Subject: Powder-coating robot, 300 a year

We build coating lines for makers of radiators, shelving and steel furniture, and they can no longer find people to spray. We need a six-axis robot arm, complete with its stand and an automatic corona powder gun (100 kV). We expect to take 300 a year and want to pay under €30,000 each, without the control cabinet, which we supply.

With the gun off, customers lift parts with the same arm. It must carry 24 kg at a reach of 1,730 mm to the wrist centre, with 50, 50 and 30.4 N m allowed at the last three axes. Our cycle times assume 197, 190, 210, 410, 410 and 620°/s, from the base outwards. Parts hang between 0.5 and 2.0 m above the floor, and the wrist centre must get 1.1 m out from the first axis at every height between. That axis turns ±180°. The gun must make a full turn each way about its own axis with its lines connected.

Existing tools need a face with eight M4 and a 4 mm pin on a 56 mm circle, a 62 mm spigot and a clear 50 mm bore. Existing plinths have four M16 on a 335 mm square and two 12 mm pins, 260 mm apart on a line 170 mm to the left of the centre. Supply is 200 V, three-phase. A powder hose (12 mm outside, 8 inside), a 4 mm air tube and a 4 mm cable come up from a floor duct behind the stand.

The stand may cover 900 by 800 mm, and everything together may weigh 450 kg. The place is dusty, so IP54; by our own assessment the arm is outside the explosion zone. It must hold its pose when the power fails. A fitter must be able to change the powder hose without opening the arm, and the powder-worn parts of the gun must come out at the front by hand.

# The design

**What full stretch asks of the shoulder**

The hardest case is handling. 24 kg weighs 235 N. I make the links 760 mm from shoulder to elbow, then 200 up and 795 forward to the wrist centre, which is 820 in a straight line. With the shoulder 150 in front of the first axis, that gives 150 + 760 + 820 = 1,730 mm. The flange is 100 further on, so the load alone puts 235 N × 1.68 m = 395 N m on J2. With the arm's own parts I estimate 1,040 N m, still to be tested. The allowed 50 N m at J5 puts the load's centre 212 mm from that axis, 112 beyond the flange, and adds 26 N m.

I can carry this with a balancer and a smaller motor, or with the motor alone. An 8.3 N m motor through 114.3:1 at 85 % gives 806 N m, so it would need the balancer. An 11.5 N m motor gives about 1,115 and, on that estimate, needs none. I take the larger motor: a balancer adds mass, a wearing part and cost. J1 gets the same motor and the same 1,600 N m cycloidal reducer, so two axes share their dearest parts. J3 needs an estimated 358 N m. A 4.5 N m motor through 113.3:1 at 80 % gives about 410.

The margin at J2 is thin, and that decides the materials beyond it. One kilogram in the middle of the forearm, about 1.3 m out, costs 13 N m. Elbow housing, forearm and wrist body are therefore aluminium A356. The turning head and lower arm see J2's reversing peaks of 2,260 N m and are ductile iron. The base is plain cast iron.

**Height, floor and a whole turn**

On the floor, with its shoulder at 505 mm, the arm gets only 0.66 m out at a height of 2.0 m. On a 415 mm pedestal the wrist is 1,080 above the shoulder, and √(1,580² − 1,080²) + 150 gives 1.30 m. The pedestal is welded from 12 mm S235 plate under a 19 mm top. A casting would need a large pattern for a simple box. The sides lean 9° and flare towards the floor, and the rails under them bring the foot to 790 by 700 mm. The top is faced after welding, then takes the M16 and pin pattern.

A fixed stop for J1 would cost travel. With a 30 mm dog on the head and a 26 mm buffer at radius 214, the head would stop 7.5° short on each side. I put the pin on a slide that gives way 35 mm to either side, so the dog passes the 180° point before it stops.

**Keeping the wrist hollow**

The 50 mm bore rules out motors on the axes of J4 and J6. The J4 motor lies crosswise and drives a 23:40 bevel pair and a hollow 50:1 strain-wave unit, 87:1 in all. The J5 and J6 motors could sit at the wrist. I place them 318 and 397 mm behind it, under the forearm's hump, which takes 12 N m off J3. Toothed belts run forward under the side covers, and slotted motor slides tension them. All three are the same 400 W, 1.27 N m motor.

J5 ends in an 80:1 strain-wave unit. J6 has to pass J5's axis through mitre gears. If its reduction came first, these gears would carry 31 N m, about 3 kN at a mean radius of 10 mm. I put a 20:72 spur pair and a hollow 11:1 cycloidal unit after them, and they carry 31 / (11 × 3.6) = 0.78 N m, or 0.95 with losses. The gears' play reaches the flange divided by eleven or more.

**Powder lines that wear out**

Lines inside the arm would be better protected, but changing them would mean opening it. I tie them along the outside, and they enter the wrist through the forearm's open underside. A rotary union in the gun's adapter, just in front of the flange, takes up J6's turns; without it the bundle would be wound through ±455°. Its powder bore is 7 mm, a little narrower than the hose.

In the gun, nut, nozzle, electrode holder and powder tube come out forwards, in that order. The nut has flats for the fingers, and the tube sits on two O-rings. Tail and barrel are PC-ABS mouldings, each round a core that draws straight out. The high-voltage cascade is bought and lies on the barrel's keel.

**Making 300 a year**

This number suits sand casting. Dies for parts this large would not pay, and milling from solid would waste most of the metal. Base, gear case and covers get 1 to 2° of draft. The larger machined seats get 3 mm of stock, and closed hollows are cored. Paired bearing or reducer seats are bored in one set-up where alignment matters. Gears are 16MnCr5, case-hardened. Lids, panel and brackets are laser-cut sheet. Motors, reducers, bearings, belts, lip seals and connectors are bought; the three wrist reducers, the thin wrist seals and the main reducers' ratios are made to order.

**Wiring and putting it together**

The harness rolls in a loop between the base's column and drum, then crosses J2 and J3 in loose fabric sleeves. The wrist has its own harness, which plugs in under the elbow's cap. A lithium cell in the base keeps the encoders' turn counts.

The head and base are joined through the J1 reducer and set on the pedestal. J2's drive, the lower arm and the finished elbow follow, then the forearm. The wrist is built on the bench and slid into the fork. The arm's and the wrist's harnesses go in while the lids are off, and the gun and its lines come last. Every axis has a grease filler and a drain; J1's drain is reached through the pedestal's back.

**Check against the brief**

- Load, 24 kg: J2 has 1,115 N m against an estimated 1,066 with the load at its furthest, J3 410 against 384. Not yet shown: 5 and 7 % to spare are too little on estimates. Before release both moments must be worked out from the parts' weights; if J2 falls short, it needs the balancer or a larger motor; if J3 does, a larger motor and reducer. Motor heating, and the reducers under 2,260 N m peaks, are to be tested.
- Reach: met, 1,730 mm. Height band: met, 1.30 m at the top.
- Wrist moments: met on paper at J4 and J5, with 72 and 60 N m. J6 has 31 against 30.4, which is too close to call on paper; its gearing, which sets the 31, is to be recalculated and tested.
- Speeds: met as top speeds on paper, at J4 by only 1 %, since the motors allow 236, 236, 265, 414, 450 and 661°/s. At full load and stretch J2 would need 1,066 N m × 3.3 rad/s / 0.85 = 4.1 kW from a 1.8 kW motor, so that is for short moves only. Duty over the buyer's cycle is to be worked out, then tested.
- Turns: met, ±180° at J1 and ±455° at the gun. How the loose hose loop down to the floor lies at J1's two ends is to be tested.
- Power failure: met at J1 and J2, whose brakes hold 15 × 114.3 = 1,715 N m against J2's 1,066. The other four motors have brakes too, but their torques are to be confirmed with the order.
- Tool face: met, M4 and pin on 56 mm, spigot 62, bore 50. Plinth pattern: met, M16 on 335 mm, pins 260 apart. 200 V supply: met.
- Foot: met, 790 by 700 mm. Mass: met, about 395 kg.
- IP54: gaskets, lip seals and sponge seals are provided, but an open 7 mm weep hole lets dust into the base's connector box. It needs a filtered drain plug; then to be tested.
- 100 kV: the gun's insulation is to be tested.
- Hose change: met, as the hose runs outside and comes out with the union once its ties are cut and two screws undone, with no cover opened. Worn gun parts: met for nozzle, electrode holder and powder tube; missed for the rotary union, which also wears and comes out to the rear with tools. Before release, its powder bore must get a liner fixed to the powder tube, so that both pull out forwards by hand; the model still lacks this liner, and the liner's seal and bore are still to be settled with the union's maker.
- Price: not costed; quotes must show whether it stays under €30,000. The shared motors and reducers, the missing balancer, the sand castings and the plate pedestal serve it.

The outside bundle is the weak spot. I estimate that its loops flex as on radii of 28 to 51 mm, where I would like 60, and that J4 twists it by up to 200° each way, so it is a wearing part. The sleeves at J2 and J3 are also bent more than I would like. Both stay open: the loops must be laid wider before release. With the gun on, the buyer's controller must stop J5 at +135° instead of +150°, which is still to be asked of him: from about +141° the gun would meet the root of the forearm's fork when J6 has turned its keel that way. At +135° about 20 mm are left. Four of the motors stand in the open, so this arm must not go into a classified zone. The gun makes a powder cloud itself, and its approval for that is still to be obtained.

design.py (build123d, millimetres) builds the pieces and their assembly, and ends with product, the parts list, where each made piece names the folder of its shop programs. Its other words: bodies: what moves as one, the first standing still; joins: how the copies of a body hold; joints: a tree, each at 0 in the pose drawn; stops: copies that meet at the end of a range; couples: gears, screws, belts and cables; followers: pushed along until they touch; order: each copy with the way it comes from, and how far; show: about six seconds of the product at work; stands: false if it is held, hung or bolted down; mounted: what a wall, door or bench holds; yearly: how many are made in a year; spec: the ratings, loads, sizes and flows of such a product; drives: what moves each axis; tools: tool points with their payload; harnesses: wires and cables with their ends, holds and runs, cut to length. Part 1 of 5:

FILE: design.py
"""Six-axis hollow-wrist arm, 24 kg and 1730 mm, on a welded pedestal, with a corona powder gun.

Each link has its own frame, with x forward, y to the robot's left and z up when the lower arm
stands upright and the forearm is level. A spot on a face is given by the two other coordinates.
"""
import functools
import math
from typing import NamedTuple

from build123d import *


ADD, CUT, KEEP = Mode.ADD, Mode.SUBTRACT, Mode.INTERSECT
WAYS = {"+X": (1, 0, 0), "-X": (-1, 0, 0), "+Y": (0, 1, 0), "-Y": (0, -1, 0), "+Z": (0, 0, 1), "-Z": (0, 0, -1)}


def polar(radius, angle, centre=(0, 0)):
    return (centre[0] + radius * math.cos(math.radians(angle)), centre[1] + radius * math.sin(math.radians(angle)))


def ring(circle, count, start=0, centre=(0, 0)):
    """Evenly spaced spots on a bolt circle."""
    return [polar(circle / 2, start + 360 * k / count, centre) for k in range(count)]


def four(wide, high, centre=(0, 0)):
    """The corners of a rectangle."""
    return [(centre[0] + u * wide / 2, centre[1] + v * high / 2) for u, v in ((1, 1), (-1, 1), (-1, -1), (1, -1))]


class Seat(NamedTuple):
    """A machined round recess that opens toward way. Its floor lies at level and reaches in to inner."""
    way: str
    level: float
    d: float
    deep: float
    inner: float = 0
    centre: tuple = (0, 0)
    lead: float = 0.5
    cored: bool = True


class Bolts(NamedTuple):
    """A set of screws. The tapped face lies at level; the heads bear grip further toward way."""
    kind: str
    link: str
    way: str
    level: float
    spots: list
    grip: float
    body: str = ""


class Cycloid(NamedTuple):
    """A two-stage cycloidal reducer; heights count from its output face."""
    outer: float
    pilot: float
    output: float
    length: float
    flange: tuple
    circle: float
    module: float
    size: float


class Servo(NamedTuple):
    """A servo motor; stator, brake and encoder end so far behind its flange face."""
    square: float
    corner: float
    spigot: tuple
    circle: float
    hole: float
    flange: float
    shaft: tuple
    key: float
    stator: float
    brake: float
    encoder: float


class Bevel(NamedTuple):
    """A straight bevel gear with stub teeth, for a mate at a right angle."""
    module: float
    teeth: int
    mate: int
    face: float


# ---- Axes
SHOULDER = (150, 505)                   # J2: forward of J1, above the base face
LOWER_ARM, ELBOW_RISE, FOREARM, WRIST = 760, 200, 795, 100
FORE_ROOT = 300                         # from J3 to the forearm's root
WRIST_AT = FOREARM - FORE_ROOT
POSE = {"J1": 0, "J2": -64, "J3": -64, "J4": 0, "J5": 4, "J6": 0}
TRAVEL = {"J1": (-180, 180), "J2": (-105, 155), "J3": (-86, 160), "J4": (-200, 200), "J5": (-150, 150), "J6": (-455, 455)}
J3_AXIS, J4_AXIS, J5_AXIS = (0, LOWER_ARM), (0, ELBOW_RISE), (WRIST_AT, 0)

# ---- Shop sizes
STOCK = 3                               # machining stock on castings
DRAFT = 1
BLEND = 6                               # cast edges
PLAY = 0.04                             # comes off each spigot
WIDE_PLAY = 0.14                        # comes off the spigots that enter milled seats: J4 tube, J6 reducer and wrist cap
TIGHT = 0.01                            # interference of a bearing's tight ring (k5, M6), play of its sliding one; twice that at the neck's tight rings
NECK_PLAY = 0.08                        # comes off the neck ring's track (e6), which the press fit and the warm forearm swell
SEAT_PLAY = 0.08                        # added to the large reducers' seats, which are too wide for a boring head
PITCH = {3: 0.5, 4: 0.7, 5: 0.8, 6: 1, 8: 1.25, 10: 1.5, 12: 1.75, 16: 2}
CLEAR = {3: 3.4, 4: 4.5, 5: 5.5, 6: 6.6, 8: 9, 10: 11, 12: 13.5, 16: 18}
HEAD = {3: 5.5, 4: 7, 5: 8.5, 6: 10, 8: 13, 10: 16, 12: 18, 16: 24}
SOCKET = {3: 2.5, 4: 3, 5: 4, 6: 5, 8: 6, 10: 8, 12: 10}
MARK, MARK_DEEP = 2.5, 1.5              # drilled zero marks, a pair across each joint, which show the motor's right turn for the stored encoder offset

# ---- Drives
BIG = Cycloid(238, 202, 179, 104, (55, 80), 220, 1.25, 1)           # J1 and J2
SMALL = Cycloid(159, 135, 118, 68, (34, 50), 147, 0.8, 0.62)        # J3
SUN_TEETH, CRANK_TEETH, RING_PINS = 18, 51, 40
THROW, PIN_RADIUS, DISC_HOLE, DISC_THICK, DISC_LEVELS = 1.5, 3.5, 32, 16, (44, 61)     # at size 1
CLUSTER = [(77, -28), (77, 28), (63, -11), (63, 11), (44, 0)]       # carrier bolts: radius, angle
MAIN_MOTOR = Servo(130, 165, (110, 6), 145, 9, 12, (24, 50), 8, 118, 147, 189)
ELBOW_MOTOR = Servo(130, 165, (110, 6), 145, 9, 12, (19, 35), 6, 66, 95, 139)
WRIST_MOTOR = Servo(60, 80, (50, 3), 70, 5.5, 7, (14, 22), 5, 68, 98, 120)
MOTOR_RIBS = (6, 10, 5, 2)                                          # grooves in each side of the large frames: number, pitch, width, depth
MAIN_GEAR = dict(hub=36, start=16, shoulder=60, teeth=106, end=122)  # from the motor's flange
ELBOW_GEAR = dict(hub=30, start=10, shoulder=44, teeth=61, end=72)
ROLL_PINION, ROLL_WHEEL, MITRE = Bevel(2, 23, 40, 7), Bevel(2, 40, 23, 7), Bevel(2, 12, 12, 5)
ADDENDUM, DEDENDUM, BACKLASH = 0.8, 1.0, 0.12                       # stub teeth, in modules; backlash in mm
ROLL_RATIO, BEND_RATIO, TWIST_RATIO = 50, 80, 11                    # two strain-wave units and a cycloidal one
TWIST_MODULE, TWIST_PINION, TWIST_WHEEL = 1, 20, 72
BELT_PITCH, BELT_WIDE, BELT_BACK, BELT_CORD = 5, 8, 1.6, 0.57       # HTD 5M
GROOVE_RADIUS, GROOVE_DEEP, PULLEY_WIDE = 1.6, 2.1, 9
BEND_BELT, BEND_TEETH = 775, (24, 24)
TWIST_BELT, TWIST_TEETH = 1000, (32, 44)
HEXAGON, HEXAGON_PLAY, SHAFT_THREAD = 8, 0.1, 11                    # shaft ends in the wrist
SLEEVE_KEY, SHIM = (4, 1.8), 0.3                                    # keyways for the hollow input shafts; the shims that set J4's bevel mesh
STOP_PIN, BUFFER, STOP_BOSS = 20, 30, 36                            # end stops: a hardened dowel in a urethane sleeve
STOP_PIN_IN, STOP_PIN_OUT, SLIDE_PIN_IN, SLIDE_PIN_OUT = 30, 20, 11.5, 16
STOP_BEYOND = 1.5                                                   # degrees from the end of the travel to its stop
PASSAGE = 50                                                        # clear bore through J4 to J6

# ---- Pedestal
STAND_HIGH, STAND_BACK, STAND_LEAN = 415, 10, 9
STAND_TOP, STAND_FEET, TOP_STOCK = (460, 420, 19), (790, 700), 1    # the top is faced after welding
PLATE, RAIL_WIDE, GUSSET_HIGH, WEB_AT = 12, 95, 100, 214
SLOT_Y, SLOT_AT, SLOT = 328, 207, (260, 18)
ANCHORS = [(x, y) for x in (-245, -175, 175, 245) for y in (-SLOT_Y, SLOT_Y)]
HAND_HOLE, DRAIN_HATCH = (220, 200), 170                            # the way to the grease plug under J1
STUD_AT = (-220, 182)                                               # earth bolt
LEAN = math.radians(STAND_LEAN)
STAND_CLEAR = STAND_HIGH - STAND_TOP[2] - PLATE
SIDE_HIGH = (STAND_CLEAR - PLATE * math.sin(LEAN)) / math.cos(LEAN)
SIDE_FOOT = STAND_TOP[1] / 2 + SIDE_HIGH * math.sin(LEAN) - PLATE * math.cos(LEAN)

# ---- Base
FOOT, FOOT_THICK, FOOT_HOLES, FOOT_PAD, FOOT_RAIL, FOOT_RELIEF = 375, 24, 335, 200, 100, 4
FOOT_PINS = [(-130, 170), (130, 170)]
DRUM_RADIUS, DRUM_HIGH, DRUM_WALL, BOX_FLOOR = 195, 160, 10, 15
BASE_FLOOR, HAUNCH = 26, 24                                         # the ring that carries the column, and its fillet
COLUMN_RADIUS, J1_FACE, WEB = 100, 139, 20
WEEP_HOLE = (-240, 0)
STOP_SLIDE, SLIDE_AT, SLIDE_PIN_AT = (52, 204, 11.7), -224, -214    # J1's stop gives way to either side, so that the head makes a whole turn
SLIDE_GUIDES, SLIDE_TRAVEL = [(-233, -48), (-233, 48)], 35
GUIDE_SCREW = dict(shoulder=12, long=12.2, thread=10, deep=16, head=(18, 9))
BOX_BACK, BOX_WIDE, BOX_HIGH, PANEL = -311, 292, 138, 4
SLIDE_LEVEL = BOX_HIGH - 2                                          # the slide's track, milled across the box
CELL_BOX, CELL_BOX_AT, CELL_BOX_TOP = (54, 196), (-282, 27), 188
BOARD, BOARD_LEVEL = (32, 130, 1.6), 160
BOARD_HOLES, HOLDER_HOLES = four(22, BOARD[1] - 10), [(6, -0.8), (-6, -47.2)]
MAIN_SOCKETS = {"encoder": (112, 70), "power": (54, 70)}
SOCKET_SCREWS = {"encoder": (32, 70), "power": (32, 83)}            # bulkhead housings of size 6B and 10B, EN 175301-801
USER_SOCKET, AIR_PORTS, EARTH_AT = (-4, 53), [(3, 101), (-114, 115)], (16, 32)
PORT_THREAD, PORT_PITCH = 16.662, 1.337 # G 3/8, ISO 228
SHEET, RUBBER, GASKET = 2, 1, 0.8       # covers; gaskets as cut and as squeezed
SQUEEZE = 3                             # a sponge seal is cut this much larger at each side
PANEL_FACE = BOX_BACK - GASKET - PANEL

# ---- Turning head
RIM_RADIUS, RIM = 229, (168, 187)
DOG = (201, 224, 30, 152)                                           # J1's stop dog: radii, width and underside
SKIRT = (174, 181, 154)                                             # dips into the drum and carries the V-ring: radii and underside
DECK_RADIUS, DECK_LEFT, DECK_RIGHT, DECK_TOP, DECK_FLOOR = 187, 135, -253, 288, 204
TOWER_RADIUS, TOWER_FACE, TOWER_WALL = 130, -100, 11
J2_FACE = -155                                                      # the carrier's output face
MOTOR_GAP = 20                                                      # reducer to motor flange
J1_MOTOR, J2_MOTOR = J1_FACE + BIG.length + MOTOR_GAP, J2_FACE + BIG.length + MOTOR_GAP
WINDOW, WINDOW_LEVEL = (60, 42), 243
ZERO_BLOCK, BLOCK_AT, BLOCK_LEVEL = (72, 28, 32), (162, -91), 636   # cast on the shoulder
ZERO_PIN, ZERO_PIN_AT = 8, (12, 148)                                # a setting pin passes the block into the lower arm when J2 is at zero
SLEEVE_EXIT = (86, -219)
EXIT_NOTCH, SEAL = (SLEEVE_EXIT[0] - 29, SLEEVE_EXIT[0] + 29), 10   # split sponge seals close the harness's ways out
LEADS_WAY, LEADS_HOLE, LEADS_SEAL_AT = (10, 64), (37, 275), -116
TOWER_BOSS, TOWER_OVAL = (42, 368), (-10, 330)

# ---- Lower arm
HUB_RADIUS, HUB, HUB_FACETS = 120, (J2_FACE - WEB, -113), (0, 90, 180)
TOP_HUB_RADIUS, TOP_PAD, TOP_HUB = 83, 167, (-145, -110)
ARM_OUTSIDE, ARM_LUG, CHANNEL_FLOOR, CHANNEL_PAD, CHANNEL_AT = -255, -74, -192, -198, -34
J2_STOP_RADIUS, J2_STOP_FACE = 190, TOWER_FACE - 3
J2_STOPS = [polar(J2_STOP_RADIUS, 90 - angle) for angle in (7.8, -3.8)]     # they meet the tower's flanks, the rear one before the arm reaches the box lid
J3_STOP = (98, 235)                                                 # radius and angle of the pin that the elbow's lugs meet
J3_PIN = polar(*J3_STOP, J3_AXIS)
CHAFE_PAD = 4                                                       # under the cover's upper end
USER_PAD, USER_PAD_FACE = (CHANNEL_AT, 374), -154                   # for the user's equipment
ARM_ROWS = [  # z, back, front, outer side, inner side
    (40, -110, 110, -173, -130), (90, -102, 90, -191, -130), (140, -99, 70, -211, -131), (190, -99, 55, -231, -144),
    (240, -100, 44, -251, -156), (290, -101, 37, -258, -158), (340, -102, 33, -258, -158), (390, -102, 32, -258, -158),
    (440, -102, 31, -258, -158), (490, -101, 30, -256, -157), (540, -99, 31, -236, -152), (590, -92, 36, -210, -142),
    (640, -82, 46, -185, -128), (690, -76, 60, -160, -114), (740, -78, 77, -141, -112)]

# ---- Elbow housing
J3_FACE, J3_MOTOR = TOP_HUB[1] + SMALL.flange[1], 0
NECK, NECK_BACK, NECK_RADIUS, NECK_TOP = (-64, 40), -114, 105, 80   # the hub round J3
WAIST, WAIST_DEEP, WAIST_ROUNDS = (-62, 30), (-104, 12), (34, 18)   # the neck from hub to barrel: its sides, its front and back, their rounds
WAIST_SLOPE, WAIST_WALL, WAIST_BLEND, DRUM_BLEND = 42, 8, 32, 28
STOP_TRACK, STOP_LUG = (81, -52), (72, 102, 30)                     # the hub is turned in where the arm's stop pin passes; a lug stands at each end
BARREL_RADIUS, BARREL = 83, (140, FORE_ROOT - 2)
DRUM_FACE, CAP_HIGH, CAP_RIM = -148, 47, 5
SPOUT, SPOUT_ANGLE = (140, 122), 45                                 # where the sleeve enters the cap
CASE_BACK, CASE_FLANGE, CASE_SIDE, CASE_HALF = 53, 124, -48, 59
ROLL_APEX, ROLL_PLATE = 93, 12
PLATE_SPIGOT = (55, 3)
ROLL_UNIT = dict(outer=142, output=118, sleeve=64, start=120, back=137, seat=152, seal=165, face=174)
NECK_BEARING, NECK_SEAL, NECK_RING, NECK_SEAT = (120, 150, 16), (120, 150, 12), (110, 120, 30), 268
TUBE_END, TUBE_BOSS, TUBE_WAIST = NECK_SEAT + 2, 78, 58
TOP_PADS, PAD_LEVEL = (170, 238), ELBOW_RISE + 86
ELBOW_SOCKET, ELBOW_AIR, USER_FACE = (152, 60), [(185, 72), (124, 32)], NECK[1] + GASKET + SHEET
STOP_CLEAR = STOP_BEYOND + math.degrees(math.asin(BUFFER / 2 / J3_STOP[0]))
J3_LUGS, NECK_OVAL = (J3_STOP[1] - TRAVEL["J3"][1] - STOP_CLEAR, J3_STOP[1] - TRAVEL["J3"][0] + STOP_CLEAR), (132, 42)
J3_SLOT, J3_LEADS = (-104, -79, -20, 66), {7: (-92, 0), 5.5: (-92, 46)}        # the J3 leads' way out, and their holes in its seal
J4_LEADS, SPOUT_SEAL_AT = (-110, 172), 25

# ---- Forearm
TIP_RADIUS, HUMP = 59, 120
FORE_RIGHT, FORE_LEFT, COVER_RIGHT, COVER_LEFT, COVER_WALL, FORE_RIM = -78, 83, 9, 12, 4, 10
FORK, FORK_ROOT = 65, 305
CHEEK_RIGHT, CHEEK_LEFT, SLIDE_RIGHT, SLIDE_LEFT = -71, 73, -60, 68                                 # pocket floors
CHEEKS, CHEEK_PAD = ((1, CHEEK_LEFT), (-1, CHEEK_RIGHT)), 90
MOTOR_RISE, SLIDE_THICK, SLIDE_SCREWS = 77, 5, (81, 28)
SLIDE_WASHER = (4.3, 9, 0.8)                                                                        # ISO 7089, over the slides' slots
MOTOR_WINDOW, MOTOR_END_GAP = (68, 63), 2                                                           # a motor's way in, and the room behind its encoder
COVER_RIM = FORE_RIM + 2                                                                            # the covers' hollow keeps clear of their counterbores
PULLEY_START, PULLEY_HUB = 4, 8                                     # from the motor's flange; hub with its rim
COVER_SCREWS = [(6, 20), (28, 96.5), (135, 115), (232, 110.5), (315, 93.5), (390, 77.5), (470, 60.5), (548.5, 6),
                (535, -36), (445, -43), (355, -21), (263, 1.5), (170, 9), (75, -14)]

# ---- Wrist
WRIST_HALF, WRIST_BACK, WRIST_FACE, WRIST_CAP, EAR_INSIDE, RIGHT_EAR = 64, 46, 86, 8, PASSAGE / 2, 46
CAP_SPIGOT, LOBE_CIRCLE = 122, 138
FLANGE, FLANGE_SPIGOT, FLANGE_STEP, FLANGE_CIRCLE = 100, 62, 5, 56
BEND_UNIT = dict(outer=110, inner=86, back=31, floor=41, flange=11, hub=30, hub_face=62)
TWIST_UNIT = dict(back=63, flange=77, nose=102, carrier=90, sleeve=70, seat=60, bore=56)
COUNTER = -TWIST_MODULE * (TWIST_PINION + TWIST_WHEEL) / 2          # the countershaft, beside the bore
COUNTER_BEARING, COUNTER_LEVELS = (12, 28, 8), (17, 42)
INPUT_BEARING, SUPPORT_BEARING = (12, 24, 10), (50, 65, 7)
SUPPORT_COLLAR, SUPPORT_LIP, PULLEY_RECESS = 54, 1.5, (58, 1.8)
CLAMP_POCKET = 14
MITRE_BACK, TRUNNION, TRUNNION_SPIGOT = 15.5, 7.5, 30
TWIST_GEARS, PINION_RECESS = (55, 62), (12.5, 58)
SEAL_LEAD = (0.7, 2)                                                # 20 degrees, where a lip goes on its track
FRONT_SEAL, REAR_SEAL, REAR_SEAL_LEVEL = (100, 106, 6), (54, 60, 5), 49

# ---- Gun, along the last axis from the wrist centre
ADAPTER, ADAPTER_FLANGE, ADAPTER_END = 46, 68, 170
TAIL_END, TONGUE_END, BARREL_END, NUT_END, GUN_END = 218, 290, 428, 514, 555
TONGUE_TIP, NUT_START = TONGUE_END - 0.3, BARREL_END + 0.4          # neither bears on the barrel
TONGUE_LEVEL, GUN_WALL = 5, 3
GUN_SPIGOT, POWDER_TUBE, NOSE_THREAD, NOSE_PILOT, NOSE_END, HOLDER_END = 38, (16, 10), 36, 19, 452, 506
CASCADE, CASCADE_DROP, KEEL_SLOPE, ROD_DROP = (18, 226, 350), 24.7, 1.35, 13
STEM, GUN_SOCKET = 7, 136                                                                           # the cascade's way to the rotary union
ADAPTER_WALL, TUBE_ENDS = 151, (GUN_SOCKET, NOSE_END + 16)
UNION = dict(housing=36, journal=20, bore=7, back=96, joint=130, face=146)                          # takes J6's turns off the gun's lines
UNION_LOCK, UNION_FLAT = 139, 17.5
BARB, RING_GROOVE = (9, 10, 20), (13.6, 2)                                                          # for an 8 mm powder hose; grooves
TUBE_RINGS = (TUBE_ENDS[0] + 4, TUBE_ENDS[1] - 6)
TAIL_GATE, GATE_RELIEF = (-14, 0), (5.5, 3)                                                         # the adapter is drilled clear of the tail's gate mark
TAIL_BOSS, INSERT = (9, 9), (5.6, 8)
ADAPTER_SEAM = (ADAPTER_END - 7, 0.8)
GUN_BUNDLE, STRAP = 16, (8, 1.5)                                    # across the gun's three lines; the ties that hold them behind the J2 motor
STRAP_REACH = 24                                                                                    # of the spacer that keeps them off its hot frame
STRAP_EYE = Plane((-MAIN_MOTOR.square / 2 - STRAP_REACH, 10, STRAP[0] / 2), z_dir=(0.4, 1, 0.25)).location
GUN_AIR, GUN_PLUG, AIR_TUBE, AIR_FITTING = (13.5, 0), (-13.5, 0), (4, 2.5), (8, 17)


def pulley_radius(teeth):
    return teeth * BELT_PITCH / (2 * math.pi) - BELT_CORD


def belt_span(length, teeth):
    """The centre distance at which a belt of this length is tight."""
    free = length - sum(teeth) * BELT_PITCH / 2
    step = 2 * (pulley_radius(teeth[1]) - pulley_radius(teeth[0]))
    return (free + math.sqrt(free ** 2 - 2 * step ** 2)) / 4


BEND_MOTOR_AT = (WRIST_AT - math.sqrt(belt_span(BEND_BELT, BEND_TEETH) ** 2 - MOTOR_RISE ** 2), MOTOR_RISE)
TWIST_MOTOR_AT = (WRIST_AT - math.sqrt(belt_span(TWIST_BELT, TWIST_TEETH) ** 2 - MOTOR_RISE ** 2), MOTOR_RISE)
ROLL_MOTOR_AT = (ROLL_APEX, ELBOW_RISE)


def clusters(unit):
    """The three groups of bolts between a reducer's cranks."""
    return [polar(r * unit.size, turn + angle) for turn in (30, 150, 270) for r, angle in CLUSTER]


# Tie brackets for the harness: link, way, level, spot between the screws, heading of the tongue
TIE_SCREWS, TIE_REACH = 14, 24
TIES = {
    "base": ("base", "+Z", BASE_FLOOR + 2, (-149, 21), 70),
    "under head": ("head", "-Z", RIM[0], (-146, 42), 263),
    "box": ("head", "+Z", DECK_FLOOR + 6, (-92, -176), 340),
    "box exit": ("head", "-Y", -190, (SLEEVE_EXIT[0], 266), 90),
    "arm low": ("arm", "-Y", CHANNEL_PAD, (CHANNEL_AT, 350), 270),
    "arm high": ("arm", "-Y", CHANNEL_PAD, (CHANNEL_AT, 450), 90),
    "spout": ("elbow", "-Y", DRUM_FACE + 14, polar(TIE_REACH + 14, SPOUT_ANGLE, SPOUT), 180 + SPOUT_ANGLE),
    "drum": ("elbow", "-Y", -BARREL_RADIUS - 2, (200, 250), 270),
    "deck": ("head", "+Z", DECK_TOP + 6, (-22, 119), 0),
    "hoses": ("elbow", "-Z", -NECK_RADIUS - 3, (-12, 12), 6),
    "arm hoses": ("arm", "+Y", USER_PAD_FACE, USER_PAD, 235),
    "head hoses": ("head", "+Z", DECK_TOP - 2, (-66, 148), 155),
}

# Screws of the drives are class 12.9 and, like all set screws, go in with threadlocker. Faces that close a grease room, and threads that end in one,
# get liquid gasket. The fillers and drains are sealed taper plugs, drawn as short screws
BOLTS = {
    "foot": Bolts("M16x45 hex", "base", "+Z", 0, four(FOOT_HOLES, FOOT_HOLES), FOOT_THICK + 3),
    "J1 carrier": Bolts("M12x40", "base", "-Z", J1_FACE, clusters(BIG), WEB),
    "J1 drain": Bolts("M8x10", "base", "-Z", J1_FACE - WEB, [(0, 62)], 0),
    "panel": Bolts("M5x12", "base", "-X", BOX_BACK, [(y, z) for y in (-137, -10, 137) for z in (13, 130)], PANEL + GASKET),
    "main sockets": Bolts("M3x8", "base", "-X", PANEL_FACE, [s for name, at in MAIN_SOCKETS.items() for s in four(*SOCKET_SCREWS[name], at)], 5),
    "small blank": Bolts("M4x6", "base", "-X", PANEL_FACE, four(56, 32, (-57, 97)), SHEET),
    "large blank": Bolts("M4x6", "base", "-X", PANEL_FACE, [(-36, 27), (-36, 60), (-104, 94), (-124, 38)], SHEET),
    "earth": Bolts("M4x6", "base", "+X", BOX_BACK - GASKET, [EARTH_AT], 2),
    "base earth": Bolts("M4x8 button", "base", "+Z", BOX_FLOOR, [(-280, 60)], 2),
    "stand earth": Bolts("M8x16", "base", "+Z", 0, [STUD_AT], 2),
    "cell lid": Bolts("M4x10 button", "base", "+Z", CELL_BOX_TOP, four(36, 182, CELL_BOX_AT), SHEET + GASKET),
    "board": Bolts("M3x8", "base", "+Z", BOARD_LEVEL, [(CELL_BOX_AT[0] + x, CELL_BOX_AT[1] + y) for x, y in BOARD_HOLES], BOARD[2]),
    "J1 case": Bolts("M10x40", "head", "-Z", J1_FACE + BIG.flange[1], ring(BIG.circle, 16, 11.25), BIG.flange[1] - BIG.flange[0]),
    "J1 motor": Bolts("M8x25", "head", "+Z", J1_MOTOR, ring(MAIN_MOTOR.circle, 4), MAIN_MOTOR.flange),
    "J1 gear": Bolts("M6x85", "head", "-Z", J1_MOTOR - MAIN_MOTOR.shaft[1], [(0, 0)], MAIN_GEAR["end"] - MAIN_MOTOR.shaft[1], "J1 rotor"),
    "J2 case": Bolts("M10x40", "head", "-Y", J2_FACE + BIG.flange[1], ring(BIG.circle, 16, 11.25, SHOULDER), BIG.flange[1] - BIG.flange[0]),
    "J2 motor": Bolts("M8x25", "head", "+Y", J2_MOTOR, ring(MAIN_MOTOR.circle, 4, 45, SHOULDER), MAIN_MOTOR.flange),
    "J2 gear": Bolts("M6x85", "head", "-Y", J2_MOTOR - MAIN_MOTOR.shaft[1], [SHOULDER], MAIN_GEAR["end"] - MAIN_MOTOR.shaft[1], "J2 rotor"),
    "J1 filler": Bolts("M8x10", "head", "+Z", J1_MOTOR, [polar(76, 45)], 0),
    "J2 filler": Bolts("M8x10", "head", "+Y", J2_MOTOR, [polar(76, 90, SHOULDER)], 0),
    "box lid": Bolts("M5x12", "head", "+Z", DECK_TOP, [(-14, -245), (-112, -245), (-170, -160), (-208, -40), (-190, 68), (-112, 122), (-100, -135)], SHEET + GASKET),
    "box side": Bolts("M5x12", "head", "-Y", DECK_RIGHT, [(-106, 214), (-92, 280), (8, 205), (8, 280), (120, 214), (121, 280)], SHEET + GASKET),
    "deck plate": Bolts("M5x12", "head", "+Y", DECK_LEFT, four(92, 34, (58, 258)), SHEET),
    "J2 carrier": Bolts("M12x40", "arm", "-Y", J2_FACE, clusters(BIG), WEB),
    "J2 drain": Bolts("M8x10", "arm", "-Y", HUB[0], [polar(62, 210)], 0),
    "J3 case": Bolts("M6x35", "arm", "-Y", TOP_HUB[1], ring(SMALL.circle, 16, 11.25, J3_AXIS), 22),
    "J3 drain": Bolts("M8x10", "arm", "-Y", TOP_HUB[0], [polar(40, 90, J3_AXIS)], 0),
    "arm cover": Bolts("M5x12", "arm", "-Y", ARM_OUTSIDE, [(-86, 285), (20, 285), (-86, 470), (16, 470)], SHEET),
    "chafe pad": Bolts("M4x6", "arm", "-Y", ARM_OUTSIDE, ring(44, 2, 0, (CHANNEL_AT, 526)), SHEET),
    "J3 carrier": Bolts("M8x30", "elbow", "+Y", J3_FACE, clusters(SMALL), 18),
    "J3 motor": Bolts("M8x25", "elbow", "+Y", J3_MOTOR, ring(ELBOW_MOTOR.circle, 4, 45), ELBOW_MOTOR.flange),
    "J3 filler": Bolts("M8x10", "elbow", "+Z", NECK_TOP, [(0, -13)], 0),
    "J3 gear": Bolts("M4x45", "elbow", "-Y", J3_MOTOR - ELBOW_MOTOR.shaft[1], [(0, 0)], ELBOW_GEAR["end"] - ELBOW_MOTOR.shaft[1], "J3 rotor"),
    "J4 unit": Bolts("M5x25", "elbow", "-X", ROLL_UNIT["seat"], ring(131, 8, 22.5, J4_AXIS), ROLL_UNIT["seat"] - ROLL_UNIT["back"]),
    "gear case": Bolts("M5x25", "elbow", "-X", BARREL[0], ring(154, 6, 30, J4_AXIS), BARREL[0] - CASE_FLANGE),
    "guide tube": Bolts("M4x10", "elbow", "-X", CASE_BACK, ring(66, 4, 45, J4_AXIS), 4),
    "J4 filler": Bolts("M6x8", "elbow", "+Z", ELBOW_RISE + CASE_HALF - 0.4, [(ROLL_APEX, -12)], 0),
    "J4 drain": Bolts("M6x8", "elbow", "-Z", ELBOW_RISE - CASE_HALF + 0.4, [(ROLL_APEX, -12)], 0),
    "J4 plate": Bolts("M5x20", "elbow", "-Y", CASE_SIDE, four(38, 100, ROLL_MOTOR_AT), ROLL_PLATE),
    "J4 motor": Bolts("M5x16", "elbow", "-Y", CASE_SIDE - ROLL_PLATE, ring(WRIST_MOTOR.circle, 4, 45, ROLL_MOTOR_AT), WRIST_MOTOR.flange),
    "cap": Bolts("M4x12", "elbow", "-Y", DRUM_FACE, [(149, 215), (200, 275), (284, 218), (284, 172), (222, 115)], CAP_RIM + GASKET),
    "user plate": Bolts("M4x10", "elbow", "+Y", NECK[1], [(110, 93), (196, 93), (209, 63), (150, 12), (110, 0)], SHEET + GASKET),
    "J4 tube": Bolts("M6x16", "fore", "+X", ROLL_UNIT["face"] - FORE_ROOT, ring(102, 8), 7),
    "forearm": Bolts("M6x50", "fore", "+X", TUBE_END - FORE_ROOT, ring(64, 8, 22.5), 40),
    "J5 output": Bolts("M5x16", "fore", "+Y", FORK, ring(70, 8, 22.5, J5_AXIS), CHEEK_LEFT - FORK),
    "J5 motor": Bolts("M5x12", "fore", "-Y", SLIDE_LEFT, ring(WRIST_MOTOR.circle, 4, 45, BEND_MOTOR_AT), WRIST_MOTOR.flange),
    "J6 motor": Bolts("M5x12", "fore", "+Y", SLIDE_RIGHT, ring(WRIST_MOTOR.circle, 4, 45, TWIST_MOTOR_AT), WRIST_MOTOR.flange),
    "J5 slide": Bolts("M4x12", "fore", "+Y", SLIDE_LEFT, four(*SLIDE_SCREWS, BEND_MOTOR_AT), SLIDE_THICK + SLIDE_WASHER[2]),
    "J6 slide": Bolts("M4x12", "fore", "-Y", SLIDE_RIGHT, four(*SLIDE_SCREWS, TWIST_MOTOR_AT), SLIDE_THICK + SLIDE_WASHER[2]),
    "left cover": Bolts("M4x12", "fore", "+Y", FORE_LEFT, COVER_SCREWS, 4),
    "right cover": Bolts("M4x10", "fore", "-Y", FORE_RIGHT, COVER_SCREWS, 4),
    "J5 unit": Bolts("M4x20", "wrist", "+Y", BEND_UNIT["floor"], ring(100, 8, 22.5), BEND_UNIT["flange"]),
    "J5 pulley": Bolts("M4x25", "wrist", "+Y", BEND_UNIT["hub_face"], ring(20, 3), 19, "J5 input"),
    "trunnion": Bolts("M4x10", "wrist", "-Y", -WRIST_HALF, [polar(19.5, a) for a in (60, 120, 240, 300)], 3.3),
    "J6 pulley": Bolts("M4x10 button", "wrist", "-Y", -77.5, [(0, 0)], 1.5, "J6 input"),
    "J6 pinion": Bolts("M4x10 button", "wrist", "+X", PINION_RECESS[1] - 0.5, [(COUNTER, 0)], 1.5, "J6 counter"),
    "counter clamp": Bolts("M4x10 button", "wrist", "+X", COUNTER_LEVELS[1] + COUNTER_BEARING[2], ring(36, 2, 90, (COUNTER, 0)), 1),
    "wrist cap": Bolts("M4x12", "wrist", "+X", WRIST_FACE, ring(LOBE_CIRCLE, 4, 45), 4),
    "J5 filler": Bolts("M6x8", "wrist", "+Z", TIP_RADIUS, [(0, 35)], 0),
    "J5 drain": Bolts("M6x8", "wrist", "-Z", -TIP_RADIUS, [(0, 35)], 0),
    "J6 filler": Bolts("M6x8", "wrist", "-Z", -RIGHT_EAR, [(4, COUNTER)], 0),
    "J6 drain": Bolts("M6x8", "wrist", "+Z", WRIST_HALF, [(58, -14)], 0),
    "J6 unit": Bolts("M3x20", "wrist", "+X", TWIST_UNIT["back"], [polar(56.5, angle) for angle in range(0, 360, 30) if angle % 180], TWIST_UNIT["flange"] - TWIST_UNIT["back"]),
    "J6 output": Bolts("M3x20", "tool", "-X", WRIST_FACE, ring(80, 8), 16),
    "adapter": Bolts("M4x10 bright", "tool", "+X", WRIST, ring(FLANGE_CIRCLE, 8, 22.5), 4),
    "gun": Bolts("M4x25", "tool", "-X", ADAPTER_END, ring(27, 4, 45), ADAPTER_END - ADAPTER_WALL),
    "torque arm": Bolts("M4x10 button", "wrist", "-X", WRIST_BACK, [(0, 44)], 4),
    **{f"{name} tie": Bolts("M4x8 button", link, way, level, ring(TIE_SCREWS, 2, heading + 90, at), SHEET)
       for name, (link, way, level, at, heading) in TIES.items()},
}

BASE_SEATS = [
    Seat("+Z", J1_FACE, BIG.output + SEAT_PLAY, 4, lead=0.8),
    Seat("+Z", J1_FACE - 8, 28, 8, cored=False)]
HEAD_SEATS = [
    Seat("-Z", J1_FACE + BIG.flange[1], BIG.outer + 4, J1_FACE + BIG.flange[1] - RIM[0], BIG.pilot),
    Seat("-Z", J1_FACE + BIG.length + 2, BIG.pilot + SEAT_PLAY, BIG.length + 2 - BIG.flange[1], MAIN_MOTOR.spigot[0], lead=1),
    Seat("-Z", J1_MOTOR + STOCK, MAIN_MOTOR.spigot[0], MOTOR_GAP - 2 + STOCK, MAIN_MOTOR.spigot[0]),
    Seat("-Y", J2_FACE + BIG.flange[1], BIG.outer + 4, J2_FACE + BIG.flange[1] - TOWER_FACE, BIG.pilot, SHOULDER),
    Seat("-Y", J2_FACE + BIG.length + 2, BIG.pilot + SEAT_PLAY, BIG.length + 2 - BIG.flange[1], MAIN_MOTOR.spigot[0], SHOULDER, 1),
    Seat("-Y", J2_MOTOR + STOCK, MAIN_MOTOR.spigot[0], MOTOR_GAP - 2 + STOCK, MAIN_MOTOR.spigot[0], SHOULDER)]
MOTOR_PAD = 172
ARM_SEATS = [
    Seat("+Y", J2_FACE + 4, BIG.pilot + 6, HUB[1] - J2_FACE - 4, BIG.output),
    Seat("+Y", J2_FACE, BIG.output + SEAT_PLAY, 4, lead=0.8),
    Seat("+Y", J2_FACE - 8, 28, 8, cored=False),
    Seat("+Y", J3_FACE - SMALL.length - 2, SMALL.pilot, SMALL.length + 2 - SMALL.flange[1], 0, J3_AXIS, 1)]
ELBOW_SEATS = [
    Seat("-Y", J3_FACE, SMALL.output, J3_FACE - NECK[0], lead=0.8),
    Seat("+Y", J3_FACE + 18, ELBOW_MOTOR.spigot[0], J3_MOTOR - J3_FACE - 18, 34),
    Seat("+Y", J3_FACE - STOCK, 34, 18 + STOCK, 34),
    Seat("-X", ROLL_UNIT["seat"], ROLL_UNIT["outer"], ROLL_UNIT["seat"] - BARREL[0], 120, J4_AXIS),
    Seat("-X", ROLL_UNIT["face"], 120, ROLL_UNIT["face"] - ROLL_UNIT["seat"], 120, J4_AXIS),
    Seat("+X", NECK_SEAT, NECK_BEARING[1] - 2 * TIGHT, BARREL[1] - NECK_SEAT, 140, J4_AXIS, 1)]
CASE_SEATS = [
    Seat("+X", 131, ROLL_UNIT["outer"], BARREL[0] - 131, 86),
    Seat("+X", CASE_BACK + 12, 86, 131 - CASE_BACK - 12, 54),
    Seat("-X", CASE_BACK + 12 + STOCK, 54, 12 + STOCK, 54),
    Seat("-Y", -30, PLATE_SPIGOT[0], -30 - CASE_SIDE, PLATE_SPIGOT[0], (ROLL_APEX, 0), cored=False)]
FORE_SEATS = [
    Seat("-X", TUBE_END - FORE_ROOT, TUBE_BOSS, 2, PASSAGE, cored=False),
    Seat("-X", 10, PASSAGE, 10 + FORE_ROOT - TUBE_END, PASSAGE),
    Seat("-Y", STOCK - FORK, SUPPORT_BEARING[1] + TIGHT, STOCK - FORK - CHEEK_RIGHT, SUPPORT_BEARING[1] + TIGHT, J5_AXIS),
    Seat("+Y", FORK - STOCK, 44, CHEEK_LEFT - FORK + STOCK, 44, J5_AXIS)]
WRIST_SEATS = [
    Seat("+X", TWIST_UNIT["back"], CAP_SPIGOT, WRIST_FACE - TWIST_UNIT["back"], 78),
    Seat("+X", REAR_SEAL_LEVEL + REAR_SEAL[2], 78, TWIST_UNIT["back"] - REAR_SEAL_LEVEL - REAR_SEAL[2], REAR_SEAL[1]),
    Seat("+X", REAR_SEAL_LEVEL, REAR_SEAL[1], REAR_SEAL[2], 57),
    Seat("+X", WRIST_BACK - 6, 57, REAR_SEAL_LEVEL - WRIST_BACK + 6, 57, lead=0),
    Seat("+X", COUNTER_LEVELS[0], COUNTER_BEARING[1] + TIGHT, TWIST_UNIT["back"] - COUNTER_LEVELS[0], 0, (COUNTER, 0), 0, False),
    Seat("+X", 0, 26.8, COUNTER_LEVELS[0], 0, (COUNTER, 0), 0, False),
    Seat("+Y", BEND_UNIT["floor"], BEND_UNIT["outer"], WRIST_HALF - BEND_UNIT["floor"], BEND_UNIT["inner"] + 4),
    Seat("+Y", BEND_UNIT["back"] - 1, BEND_UNIT["inner"] + 4, BEND_UNIT["floor"] - BEND_UNIT["back"] + 1, lead=0),
    Seat("-Y", -50, TRUNNION_SPIGOT, WRIST_HALF - 50, cored=False)]
BEND_PINS = ring(70, 2, 90, J5_AXIS)
NECK_HOLE, NECK_HOLE_AT, NECK_BUSH = 12, (0, 47.5), 42              # the wrist leads' way into the forearm
MARKS = {  # way, level and spot; two face each other when their joint is at zero
    "J1 base": ("+X", DRUM_RADIUS - 2.6, (0, 144)), "J1 head": ("+X", DOG[1], (0, 160)),
    "J2 head": ("+X", SHOULDER[0] + TOWER_RADIUS, (TOWER_FACE + 6, SHOULDER[1])), "J2 arm": ("+X", HUB_RADIUS, (HUB[1] - 6, 0)),
    "J3 arm": ("+Z", LOWER_ARM + TOP_HUB_RADIUS, (0, TOP_HUB[1] - 6)), "J3 elbow": ("+Z", NECK_TOP, (0, NECK[0] + 8)),
    "J4 elbow": ("-Z", ELBOW_RISE - BARREL_RADIUS, (BARREL[1] - 4, 0)), "J4 fore": ("-Z", -77, (6, 0)),
    "J5 fore": ("+Z", TIP_RADIUS + 1.3, (WRIST_AT, FORK + 7)), "J5 wrist": ("+Z", TIP_RADIUS, (0, WRIST_HALF - 6)),
    "J6 cap": ("+X", WRIST_FACE + WRIST_CAP, (0, 58)), "J6 flange": ("+X", WRIST - FLANGE_STEP, (0, 45))}

FRAME = {"base": Pos(0, 0, STAND_HIGH) * Rot(0, 0, -90)}
FRAME["stand"] = FRAME["base"] * Pos(-STAND_BACK, 0, -STAND_HIGH)
FRAME["head"] = FRAME["base"] * Rot(0, 0, POSE["J1"])
FRAME["arm"] = FRAME["head"] * Pos(SHOULDER[0], 0, SHOULDER[1]) * Rot(0, POSE["J2"], 0)
FRAME["elbow"] = FRAME["arm"] * Pos(0, 0, LOWER_ARM) * Rot(0, -POSE["J3"], 0)
FRAME["fore"] = FRAME["elbow"] * Pos(FORE_ROOT, 0, ELBOW_RISE) * Rot(POSE["J4"], 0, 0)
FRAME["wrist"] = FRAME["fore"] * Pos(WRIST_AT, 0, 0) * Rot(0, -POSE["J5"], 0)
FRAME["tool"] = FRAME["wrist"] * Rot(POSE["J6"], 0, 0)


# ======== Sketches and features

def plane(axis, level):
    """The sketch plane across an axis, with the two other coordinates in their order."""
    return {"X": Plane.YZ.offset(level), "Y": Plane.XZ.offset(-level), "Z": Plane.XY.offset(level)}[axis[-1]]


def spot(way, level, at=(0, 0)):
    """A place on a face, with its z toward way."""
    face = plane(way, level)
    return Plane(face.from_local_coords(at), face.x_dir, WAYS[way]).location


def outline(*corners):
    """A sketch through corners; a third number rounds that corner."""
    with BuildSketch() as sketch:
        Polygon(*[corner[:2] for corner in corners], align=None)
        for u, v, radius in (corner for corner in corners if len(corner) == 3):
            fillet(sketch.vertices().sort_by_distance((u, v, 0))[0], radius)
    return sketch.sketch


def oblong(u0, u1, v0, v1, radius=0):
    with BuildSketch() as sketch:
        with Locations(((u0 + u1) / 2, (v0 + v1) / 2)):
            Rectangle(u1 - u0, v1 - v0)
        if radius:
            fillet(sketch.vertices(), radius)
    return sketch.sketch


def patch(wide, high, centre=(0, 0), radius=0):
    return oblong(centre[0] - wide / 2, centre[0] + wide / 2, centre[1] - high / 2, centre[1] + high / 2, radius)


def discs(d, *spots):
    with BuildSketch() as sketch:
        with Locations(*(spots or [(0, 0)])):
            Circle(d / 2)
    return sketch.sketch


def hexagon(flats):
    with BuildSketch() as sketch:
        RegularPolygon(flats / 2, 6, major_radius=False)
    return sketch.sketch


def prism(sketch, axis, start, end, mode=ADD, taper=0):
    """Extrudes a sketch along an axis, from one level to another."""
    way = Vector(WAYS["+" + axis[-1]]) * math.copysign(1, end - start)
    faces = [face if face.normal_at().dot(way) > 0 else -face for face in (plane(axis, start) * sketch).faces()]
    extrude(faces, abs(end - start), dir=way, taper=taper, mode=mode)


def cushion(sketch, axis, start, end, radii, taper=0):
    """A prism of its own, with the edges of its two ends rounded."""
    with BuildPart() as part:
        prism(sketch, axis, start, end, taper=taper)
        for level, radius in zip((start, end), radii):
            if radius:
                fillet(part.edges().filter_by_position(getattr(Axis, axis), level - 0.01, level + 0.01), radius)
    return part.part


def turned(*profile, at=Location(), mode=ADD):
    """Revolves a profile of (radius, height) about the z of a place."""
    revolve(at * (Plane.XZ * outline(*profile)), Axis.Z.located(at), mode=mode)


def stepped(*steps, lead=0.4, mode=ADD):
    """Revolves steps of (diameter, from, to) about z: a shaft, or with CUT a bore, with a lead-in at both ends."""
    points = [(d / 2, z) for d, start, end in steps for z in (start, end)]
    (r0, z0), (r1, z1), flare = points[0], points[-1], lead if mode == CUT else -lead
    if lead:
        points = [(r0 + flare, z0), (r0, z0 + lead), *points[1:-1], (r1, z1 - lead), (r1 + flare, z1)]
    turned((0, z0), *points, (0, z1), mode=mode)


def thread_of(kind):
    d, length = kind.split()[0][1:].split("x")
    return int(d), int(length)


def tapped(*names, depth=None, origin=Location()):
    """The tapped holes of sets of screws, in a piece whose origin lies so in its link."""
    for bolts in (BOLTS[name] for name in names):
        d, length = thread_of(bolts.kind)
        deep = depth or math.ceil(length - bolts.grip + 3 * PITCH[d] + 0.3)
        with Locations(*[origin.inverse() * spot(bolts.way, bolts.level, at) * Pos(0, 0, -deep) for at in bolts.spots]):
            Cylinder(d / 2, deep + 0.2, align=(Align.CENTER, Align.CENTER, Align.MIN), mode=CUT)


def cleared(*names, sink=0, origin=Location()):
    """The clearance holes of sets of screws, counterbored or spot-faced by sink."""
    for bolts in (BOLTS[name] for name in names):
        d, _ = thread_of(bolts.kind)
        with Locations(*[origin.inverse() * spot(bolts.way, bolts.level, at) * Pos(0, 0, bolts.grip) for at in bolts.spots]):
            Cylinder(CLEAR[d] / 2, bolts.grip, align=(Align.CENTER, Align.CENTER, Align.MAX), mode=CUT)
            if sink:
                Cylinder((HEAD[d] + (1 if d > 4 else 0.6)) / 2, sink, align=(Align.CENTER, Align.CENTER, Align.MIN), mode=CUT)


def marked(*names, origin=Location()):
    """The zero marks of a piece, each ending in the drill's point."""
    for name in names:
        turned((0, -MARK_DEEP - 0.3 * MARK), (MARK / 2, -MARK_DEEP), (MARK / 2, MARK_DEEP), (0, MARK_DEEP), at=origin.inverse() * spot(*MARKS[name]), mode=CUT)


def cored(seats):
    """The seats as they are cast, with stock on wall and floor."""
    for seat in (seat for seat in seats if seat.cored):
        floor = -1 if seat.inner == seat.d else STOCK
        with Locations(spot(seat.way, seat.level, seat.centre) * Pos(0, 0, floor)):
            Cylinder(seat.d / 2 - STOCK, seat.deep + STOCK + 1 - floor, align=(Align.CENTER, Align.CENTER, Align.MIN), mode=CUT)


def bored(seats):
    """The seats at size, each with its lead-in."""
    for seat in seats:
        r = seat.d / 2
        mouth = [(r, seat.deep - seat.lead), (r + seat.lead, seat.deep)] if seat.lead else [(r, seat.deep)]
        turned((0, 0), (r, 0), *mouth, (0, seat.deep), at=spot(seat.way, seat.level, seat.centre), mode=CUT)


def keyway(motor, start, end):
    """The keyway for a motor's DIN 6885 key."""
    prism(oblong(0, keyway_top(motor), -motor.key / 2, motor.key / 2), "Z", start, end, CUT)


def sleeve_key(d, start, end, mode):
    """The key of a hollow input shaft (ADD), or its way in the gear (CUT)."""
    wide, high = SLEEVE_KEY if mode == CUT else (SLEEVE_KEY[0] - 0.02, SLEEVE_KEY[1] - 0.3)
    prism(oblong(d / 2 - 1, d / 2 + high, -wide / 2, wide / 2), "Z", start, end, mode)


def keyway_top(motor):
    return motor.shaft[0] / 2 + {5: 2.3, 6: 2.8, 8: 3.3}[motor.key]


def tooth_gap(module, teeth, addendum, dedendum, backlash):
    """The gap between two involute teeth of 20 degrees, on the x axis."""
    pitch = module * teeth / 2
    base, root, tip = pitch * math.cos(math.radians(20)), pitch - dedendum * module, pitch + (addendum + 0.1) * module

    def flank(radius, side):
        involute = [math.tan(a) - a for a in (math.acos(min(base / radius, 1)), math.radians(20))]
        return polar(radius, side * math.degrees((math.pi * module / 2 + backlash) / (2 * pitch) + involute[0] - involute[1]))

    low = max(root, base)
    with BuildSketch() as sketch:
        with BuildLine():
            for side in (1, -1):
                ThreePointArc(flank(low, side), flank((low + tip) / 2, side), flank(tip, side))
                if root < base:
                    Line(flank(root, side), flank(base, side))
            Line(flank(root, 1), flank(root, -1))
            Polyline(flank(tip, 1), (tip + module / 2, 0), flank(tip, -1))
        make_face()
    return sketch.sketch


def spur_teeth(module, teeth, start, end, turn=0):
    """Cuts the teeth into a blank; a tooth stands on the x axis unless turned."""
    gap = tooth_gap(module, teeth, 1, 1.25, 0.06 * module)
    with BuildSketch() as gaps:
        with PolarLocations(0, teeth, turn + 180 / teeth):
            add(gap)
    prism(gaps.sketch, "Z", start, end, CUT)


def bevel_point(gear, inward, rise):
    """(radius, height) of a point inward of the heel and rise modules above the pitch cone; the apex is the origin."""
    angle, cone = math.atan2(gear.teeth, gear.mate), gear.module * math.hypot(gear.teeth, gear.mate) / 2
    along, up = cone - inward, rise * gear.module * (cone - inward) / cone
    return (along * math.sin(angle) + up * math.cos(angle), -along * math.cos(angle) + up * math.sin(angle))


def bevel_gap(gear):
    """One gap of a bevel gear, on the x side, running out past toe and heel."""
    angle, cone = math.atan2(gear.teeth, gear.mate), gear.module * math.hypot(gear.teeth, gear.mate) / 2
    virtual = gear.teeth / math.cos(angle)
    section = tooth_gap(gear.module, virtual, ADDENDUM + 0.2, DEDENDUM, BACKLASH).face().translate((-gear.module * virtual / 2, 0, 0))
    along, up = Vector(math.sin(angle), 0, -math.cos(angle)), Vector(math.cos(angle), 0, math.sin(angle))
    return Solid.make_loft([(Plane(along * far, up, along) * section.scale(far / cone, about=(0, 0, 0))).outer_wire()
                            for far in (cone - gear.face - 7, cone + 7)], ruled=True)


def bevel_teeth(gear):
    gap = bevel_gap(gear)
    with PolarLocations(0, gear.teeth):
        add(gap, mode=CUT)


def pulley_teeth(teeth, start, end):
    radius = pulley_radius(teeth)
    with BuildSketch() as grooves:
        with PolarLocations(radius, teeth):
            SlotOverall(2 * GROOVE_DEEP, 2 * GROOVE_RADIUS)
    prism(grooves.sketch, "Z", start, end, CUT)

def sheet_piece(sketch, thick, screws=None, *openings):
    """A flat piece with the holes of a set of screws and further openings."""
    with BuildPart() as part:
        extrude(sketch, thick)
        if screws:
            prism(discs(CLEAR[thread_of(BOLTS[screws].kind)[0]], *BOLTS[screws].spots), "Z", 0, thick, CUT)
        for opening in openings:
            prism(opening, "Z", 0, thick, CUT)
    return part.part


# ======== Pedestal: MAG fillet welds

def make_pedestal_top():
    shift = Pos(STAND_BACK, 0)
    return sheet_piece(patch(*STAND_TOP[:2], radius=4), STAND_TOP[2], None,
                       shift * discs(16, *BOLTS["foot"].spots), shift * discs(12, *FOOT_PINS), shift * discs(8, STUD_AT), shift * discs(DRAIN_HATCH))


def make_pedestal_side():
    foot, top = STAND_FEET[0] / 2, STAND_TOP[0] / 2
    return sheet_piece(outline((-foot, 0), (foot, 0), (foot, GUSSET_HIGH), (top, SIDE_HIGH), (-top, SIDE_HIGH), (-foot, GUSSET_HIGH)), PLATE)


def web_outline():
    top = SIDE_FOOT - STAND_CLEAR * math.tan(LEAN)
    return outline((-SIDE_FOOT, 0), (SIDE_FOOT, 0), (top, STAND_CLEAR), (-top, STAND_CLEAR))


def make_pedestal_web():
    return sheet_piece(web_outline(), PLATE)


def make_pedestal_back():
    return sheet_piece(web_outline(), PLATE, None, patch(*HAND_HOLE, (0, STAND_CLEAR / 2), 40))


def make_foot_rail():
    with BuildPart() as part:
        with BuildSketch():
            Rectangle(STAND_FEET[0], RAIL_WIDE)
            with Locations(*[(x, SLOT_Y - (STAND_FEET[1] - RAIL_WIDE) / 2) for x in (-SLOT_AT, SLOT_AT)]):
                SlotOverall(*SLOT, mode=CUT)
        extrude(amount=PLATE)
    return part.part


def make_gusset():
    heel = SIDE_FOOT + PLATE / math.cos(LEAN) - STAND_FEET[1] / 2
    return sheet_piece(outline((heel, 0), (0, 0), (0, 62, 6), (-40, GUSSET_HIGH, 6), (heel - GUSSET_HIGH * math.tan(LEAN), GUSSET_HIGH)), PLATE)


# ======== Base

@functools.cache
def base_skin():
    """Foot, drum, connector box and battery box."""
    with BuildSketch() as foot:
        Circle(FOOT_PAD + 2.3)
        Rectangle(2 * FOOT_PAD, 2 * FOOT_PAD, mode=KEEP)
        RectangleRounded(FOOT, FOOT, 18)
        fillet([v for v in foot.vertices() if 60 < min(abs(v.X), abs(v.Y)) < 100], 20)
    with BuildPart() as part:
        prism(foot.sketch, "Z", -STOCK, FOOT_THICK, taper=DRAFT)
        turned((0, 10), (DRUM_RADIUS + 4, 10), (DRUM_RADIUS + 3.5, FOOT_THICK), (DRUM_RADIUS, FOOT_THICK + 4, 6),
               (DRUM_RADIUS - 3, DRUM_HIGH + STOCK, 2), (0, DRUM_HIGH + STOCK))
        prism(oblong(BOX_BACK - STOCK - 2, -110, -BOX_WIDE / 2 - 1, BOX_WIDE / 2 + 1, 3), "Z", -STOCK, BOX_HIGH, taper=DRAFT)
        prism(patch(CELL_BOX[0] + 2, CELL_BOX[1] + 2, CELL_BOX_AT, 6), "Z", BOX_HIGH, CELL_BOX_TOP, taper=DRAFT)
    return part.part


def box_mouth():
    return oblong(-130, 130, 21, 122, 8) + oblong(-130, -96, 90, 128, 8)


def slide_track():
    return patch(STOP_SLIDE[0] + 2, BOX_WIDE + 24, (SLIDE_AT, 0), 11)


def cell_mouth():
    return patch(CELL_BOX[0] - 14, CELL_BOX[1] - 28, CELL_BOX_AT, 5)


@functools.cache
def base_rooms():
    """The ring in which the harness rolls, the two boxes and the hollow under the column"""
    inside = DRUM_RADIUS - DRUM_WALL
    with BuildPart() as part:
        prism(oblong(BOX_BACK + 16, -112, -BOX_WIDE / 2 + 9, BOX_WIDE / 2 - 9, 8), "Z", BOX_FLOOR, BOX_HIGH - 9)
        turned((0, 0), (DRUM_RADIUS + 40, 0), (DRUM_RADIUS, BASE_FLOOR), (COLUMN_RADIUS + 34, BASE_FLOOR), (COLUMN_RADIUS + 34, 80), (0, 80), mode=CUT)
        prism(discs(26, *SLIDE_GUIDES), "Z", SLIDE_LEVEL - 26, BOX_HIGH, CUT)
        turned((COLUMN_RADIUS + 2, BASE_FLOOR, HAUNCH), (inside, BASE_FLOOR, HAUNCH / 2), (inside - 2, DRUM_HIGH + STOCK), (0, DRUM_HIGH + STOCK),
               (0, J1_FACE + 4), (COLUMN_RADIUS, J1_FACE + 4, 3))
        prism(box_mouth(), "X", BOX_BACK - 10, BOX_BACK + 20)
        prism(patch(CELL_BOX[0] - 14, BOARD[1] - 22, CELL_BOX_AT, 5), "Z", 110, BOARD_LEVEL)
        prism(cell_mouth(), "Z", BOARD_LEVEL, CELL_BOX_TOP)
        turned((0, -STOCK), (182, -STOCK), (181, FOOT_RELIEF), (COLUMN_RADIUS - 8, FOOT_RELIEF, 6),
               (COLUMN_RADIUS - 10, J1_FACE - WEB - 1, 3), (0, J1_FACE - WEB - 1))
        prism(patch(2 * FOOT_RAIL, 2 * FOOT_PAD + 8), "Z", -STOCK, FOOT_RELIEF)
        prism(oblong(BOX_BACK - 10, -FOOT / 2, -150, 150), "Z", -STOCK, FOOT_RELIEF)
        prism(discs(28, TIES["base"][3]), "Z", BASE_FLOOR, TIES["base"][2], CUT)
    return part.part


@functools.cache
def base_casting():
    with BuildPart() as part:
        add(base_skin())
        add(base_rooms(), mode=CUT)
        cored(BASE_SEATS)
    return part.part


def make_base():
    with BuildPart() as part:
        add(base_casting())
        split(bisect_by=Plane.XY)
        split(bisect_by=plane("X", BOX_BACK))
        prism(discs(2 * DRUM_RADIUS), "Z", DRUM_HIGH, DRUM_HIGH + STOCK, CUT)
        bored(BASE_SEATS)
        prism(slide_track(), "Z", SLIDE_LEVEL, BOX_HIGH, CUT)
        prism(discs(GUIDE_SCREW["thread"], *SLIDE_GUIDES), "Z", SLIDE_LEVEL - GUIDE_SCREW["deep"] - 4, SLIDE_LEVEL, CUT)
        marked("J1 base")
        cleared("foot")
        cleared("J1 carrier", sink=2)
        prism(discs(12, *FOOT_PINS), "Z", 0, FOOT_THICK, CUT)
        prism(discs(7, WEEP_HOLE), "Z", 0, BOX_FLOOR, CUT)
        tapped("panel", "cell lid", "board", "base tie", "base earth")
        tapped("J1 drain", depth=WEB)
        prism(discs(14, *BOLTS["J1 drain"].spots), "Z", J1_FACE - WEB - 2, J1_FACE - WEB, CUT)
    return part.part


def make_stop_slide():
    """The head's dog pushes it along until its slots' ends meet the two shoulder screws."""
    wide = GUIDE_SCREW["shoulder"] + 0.4
    with BuildSketch() as slots:
        with Locations(*SLIDE_GUIDES):
            SlotOverall(2 * SLIDE_TRAVEL + GUIDE_SCREW["shoulder"], wide, 90)
    return sheet_piece(patch(*STOP_SLIDE[:2], (SLIDE_AT, 0), 8), STOP_SLIDE[2], None, slots.sketch, discs(STOP_PIN, (SLIDE_PIN_AT, 0)))


def panel_outline():
    return oblong(-BOX_WIDE / 2 + 1, BOX_WIDE / 2 - 1, FOOT_RELIEF + 1, BOX_HIGH, 4)


def make_panel_gasket():
    return sheet_piece(panel_outline(), RUBBER, "panel", box_mouth())


def make_lid_gasket():
    return sheet_piece(patch(*CELL_BOX, CELL_BOX_AT, 5), RUBBER, "cell lid", cell_mouth())


def make_connector_panel():
    return sheet_piece(panel_outline(), PANEL, "panel",
                       *[patch(35, SOCKET_SCREWS[name][1] - 22, at, 3) for name, at in MAIN_SOCKETS.items()], discs(28, USER_SOCKET), discs(17, *AIR_PORTS),
                       patch(40, 24, (-57, 97), 3), patch(68, 26, (-80, 44), 3), discs(3, *BOLTS["main sockets"].spots),
                       discs(4, *BOLTS["small blank"].spots, *BOLTS["large blank"].spots, *BOLTS["earth"].spots))


def make_small_blank():
    return sheet_piece(patch(68, 44, (-57, 97), 3), SHEET, "small blank")


def make_large_blank():
    return sheet_piece(outline((-28, 10, 2), (-28, 68, 2), (-96, 68, 3), (-96, 102, 2), (-140, 102, 2), (-140, 28), (-122, 10)), SHEET, "large blank")


def make_battery_lid():
    return sheet_piece(patch(*CELL_BOX, CELL_BOX_AT, 5), SHEET, "cell lid")


def make_battery_board():
    """Keeps the six encoders' turn counts while the power is off"""
    return sheet_piece(patch(*BOARD[:2]), BOARD[2], None, discs(3.2, *BOARD_HOLES), discs(2.6, *HOLDER_HOLES))
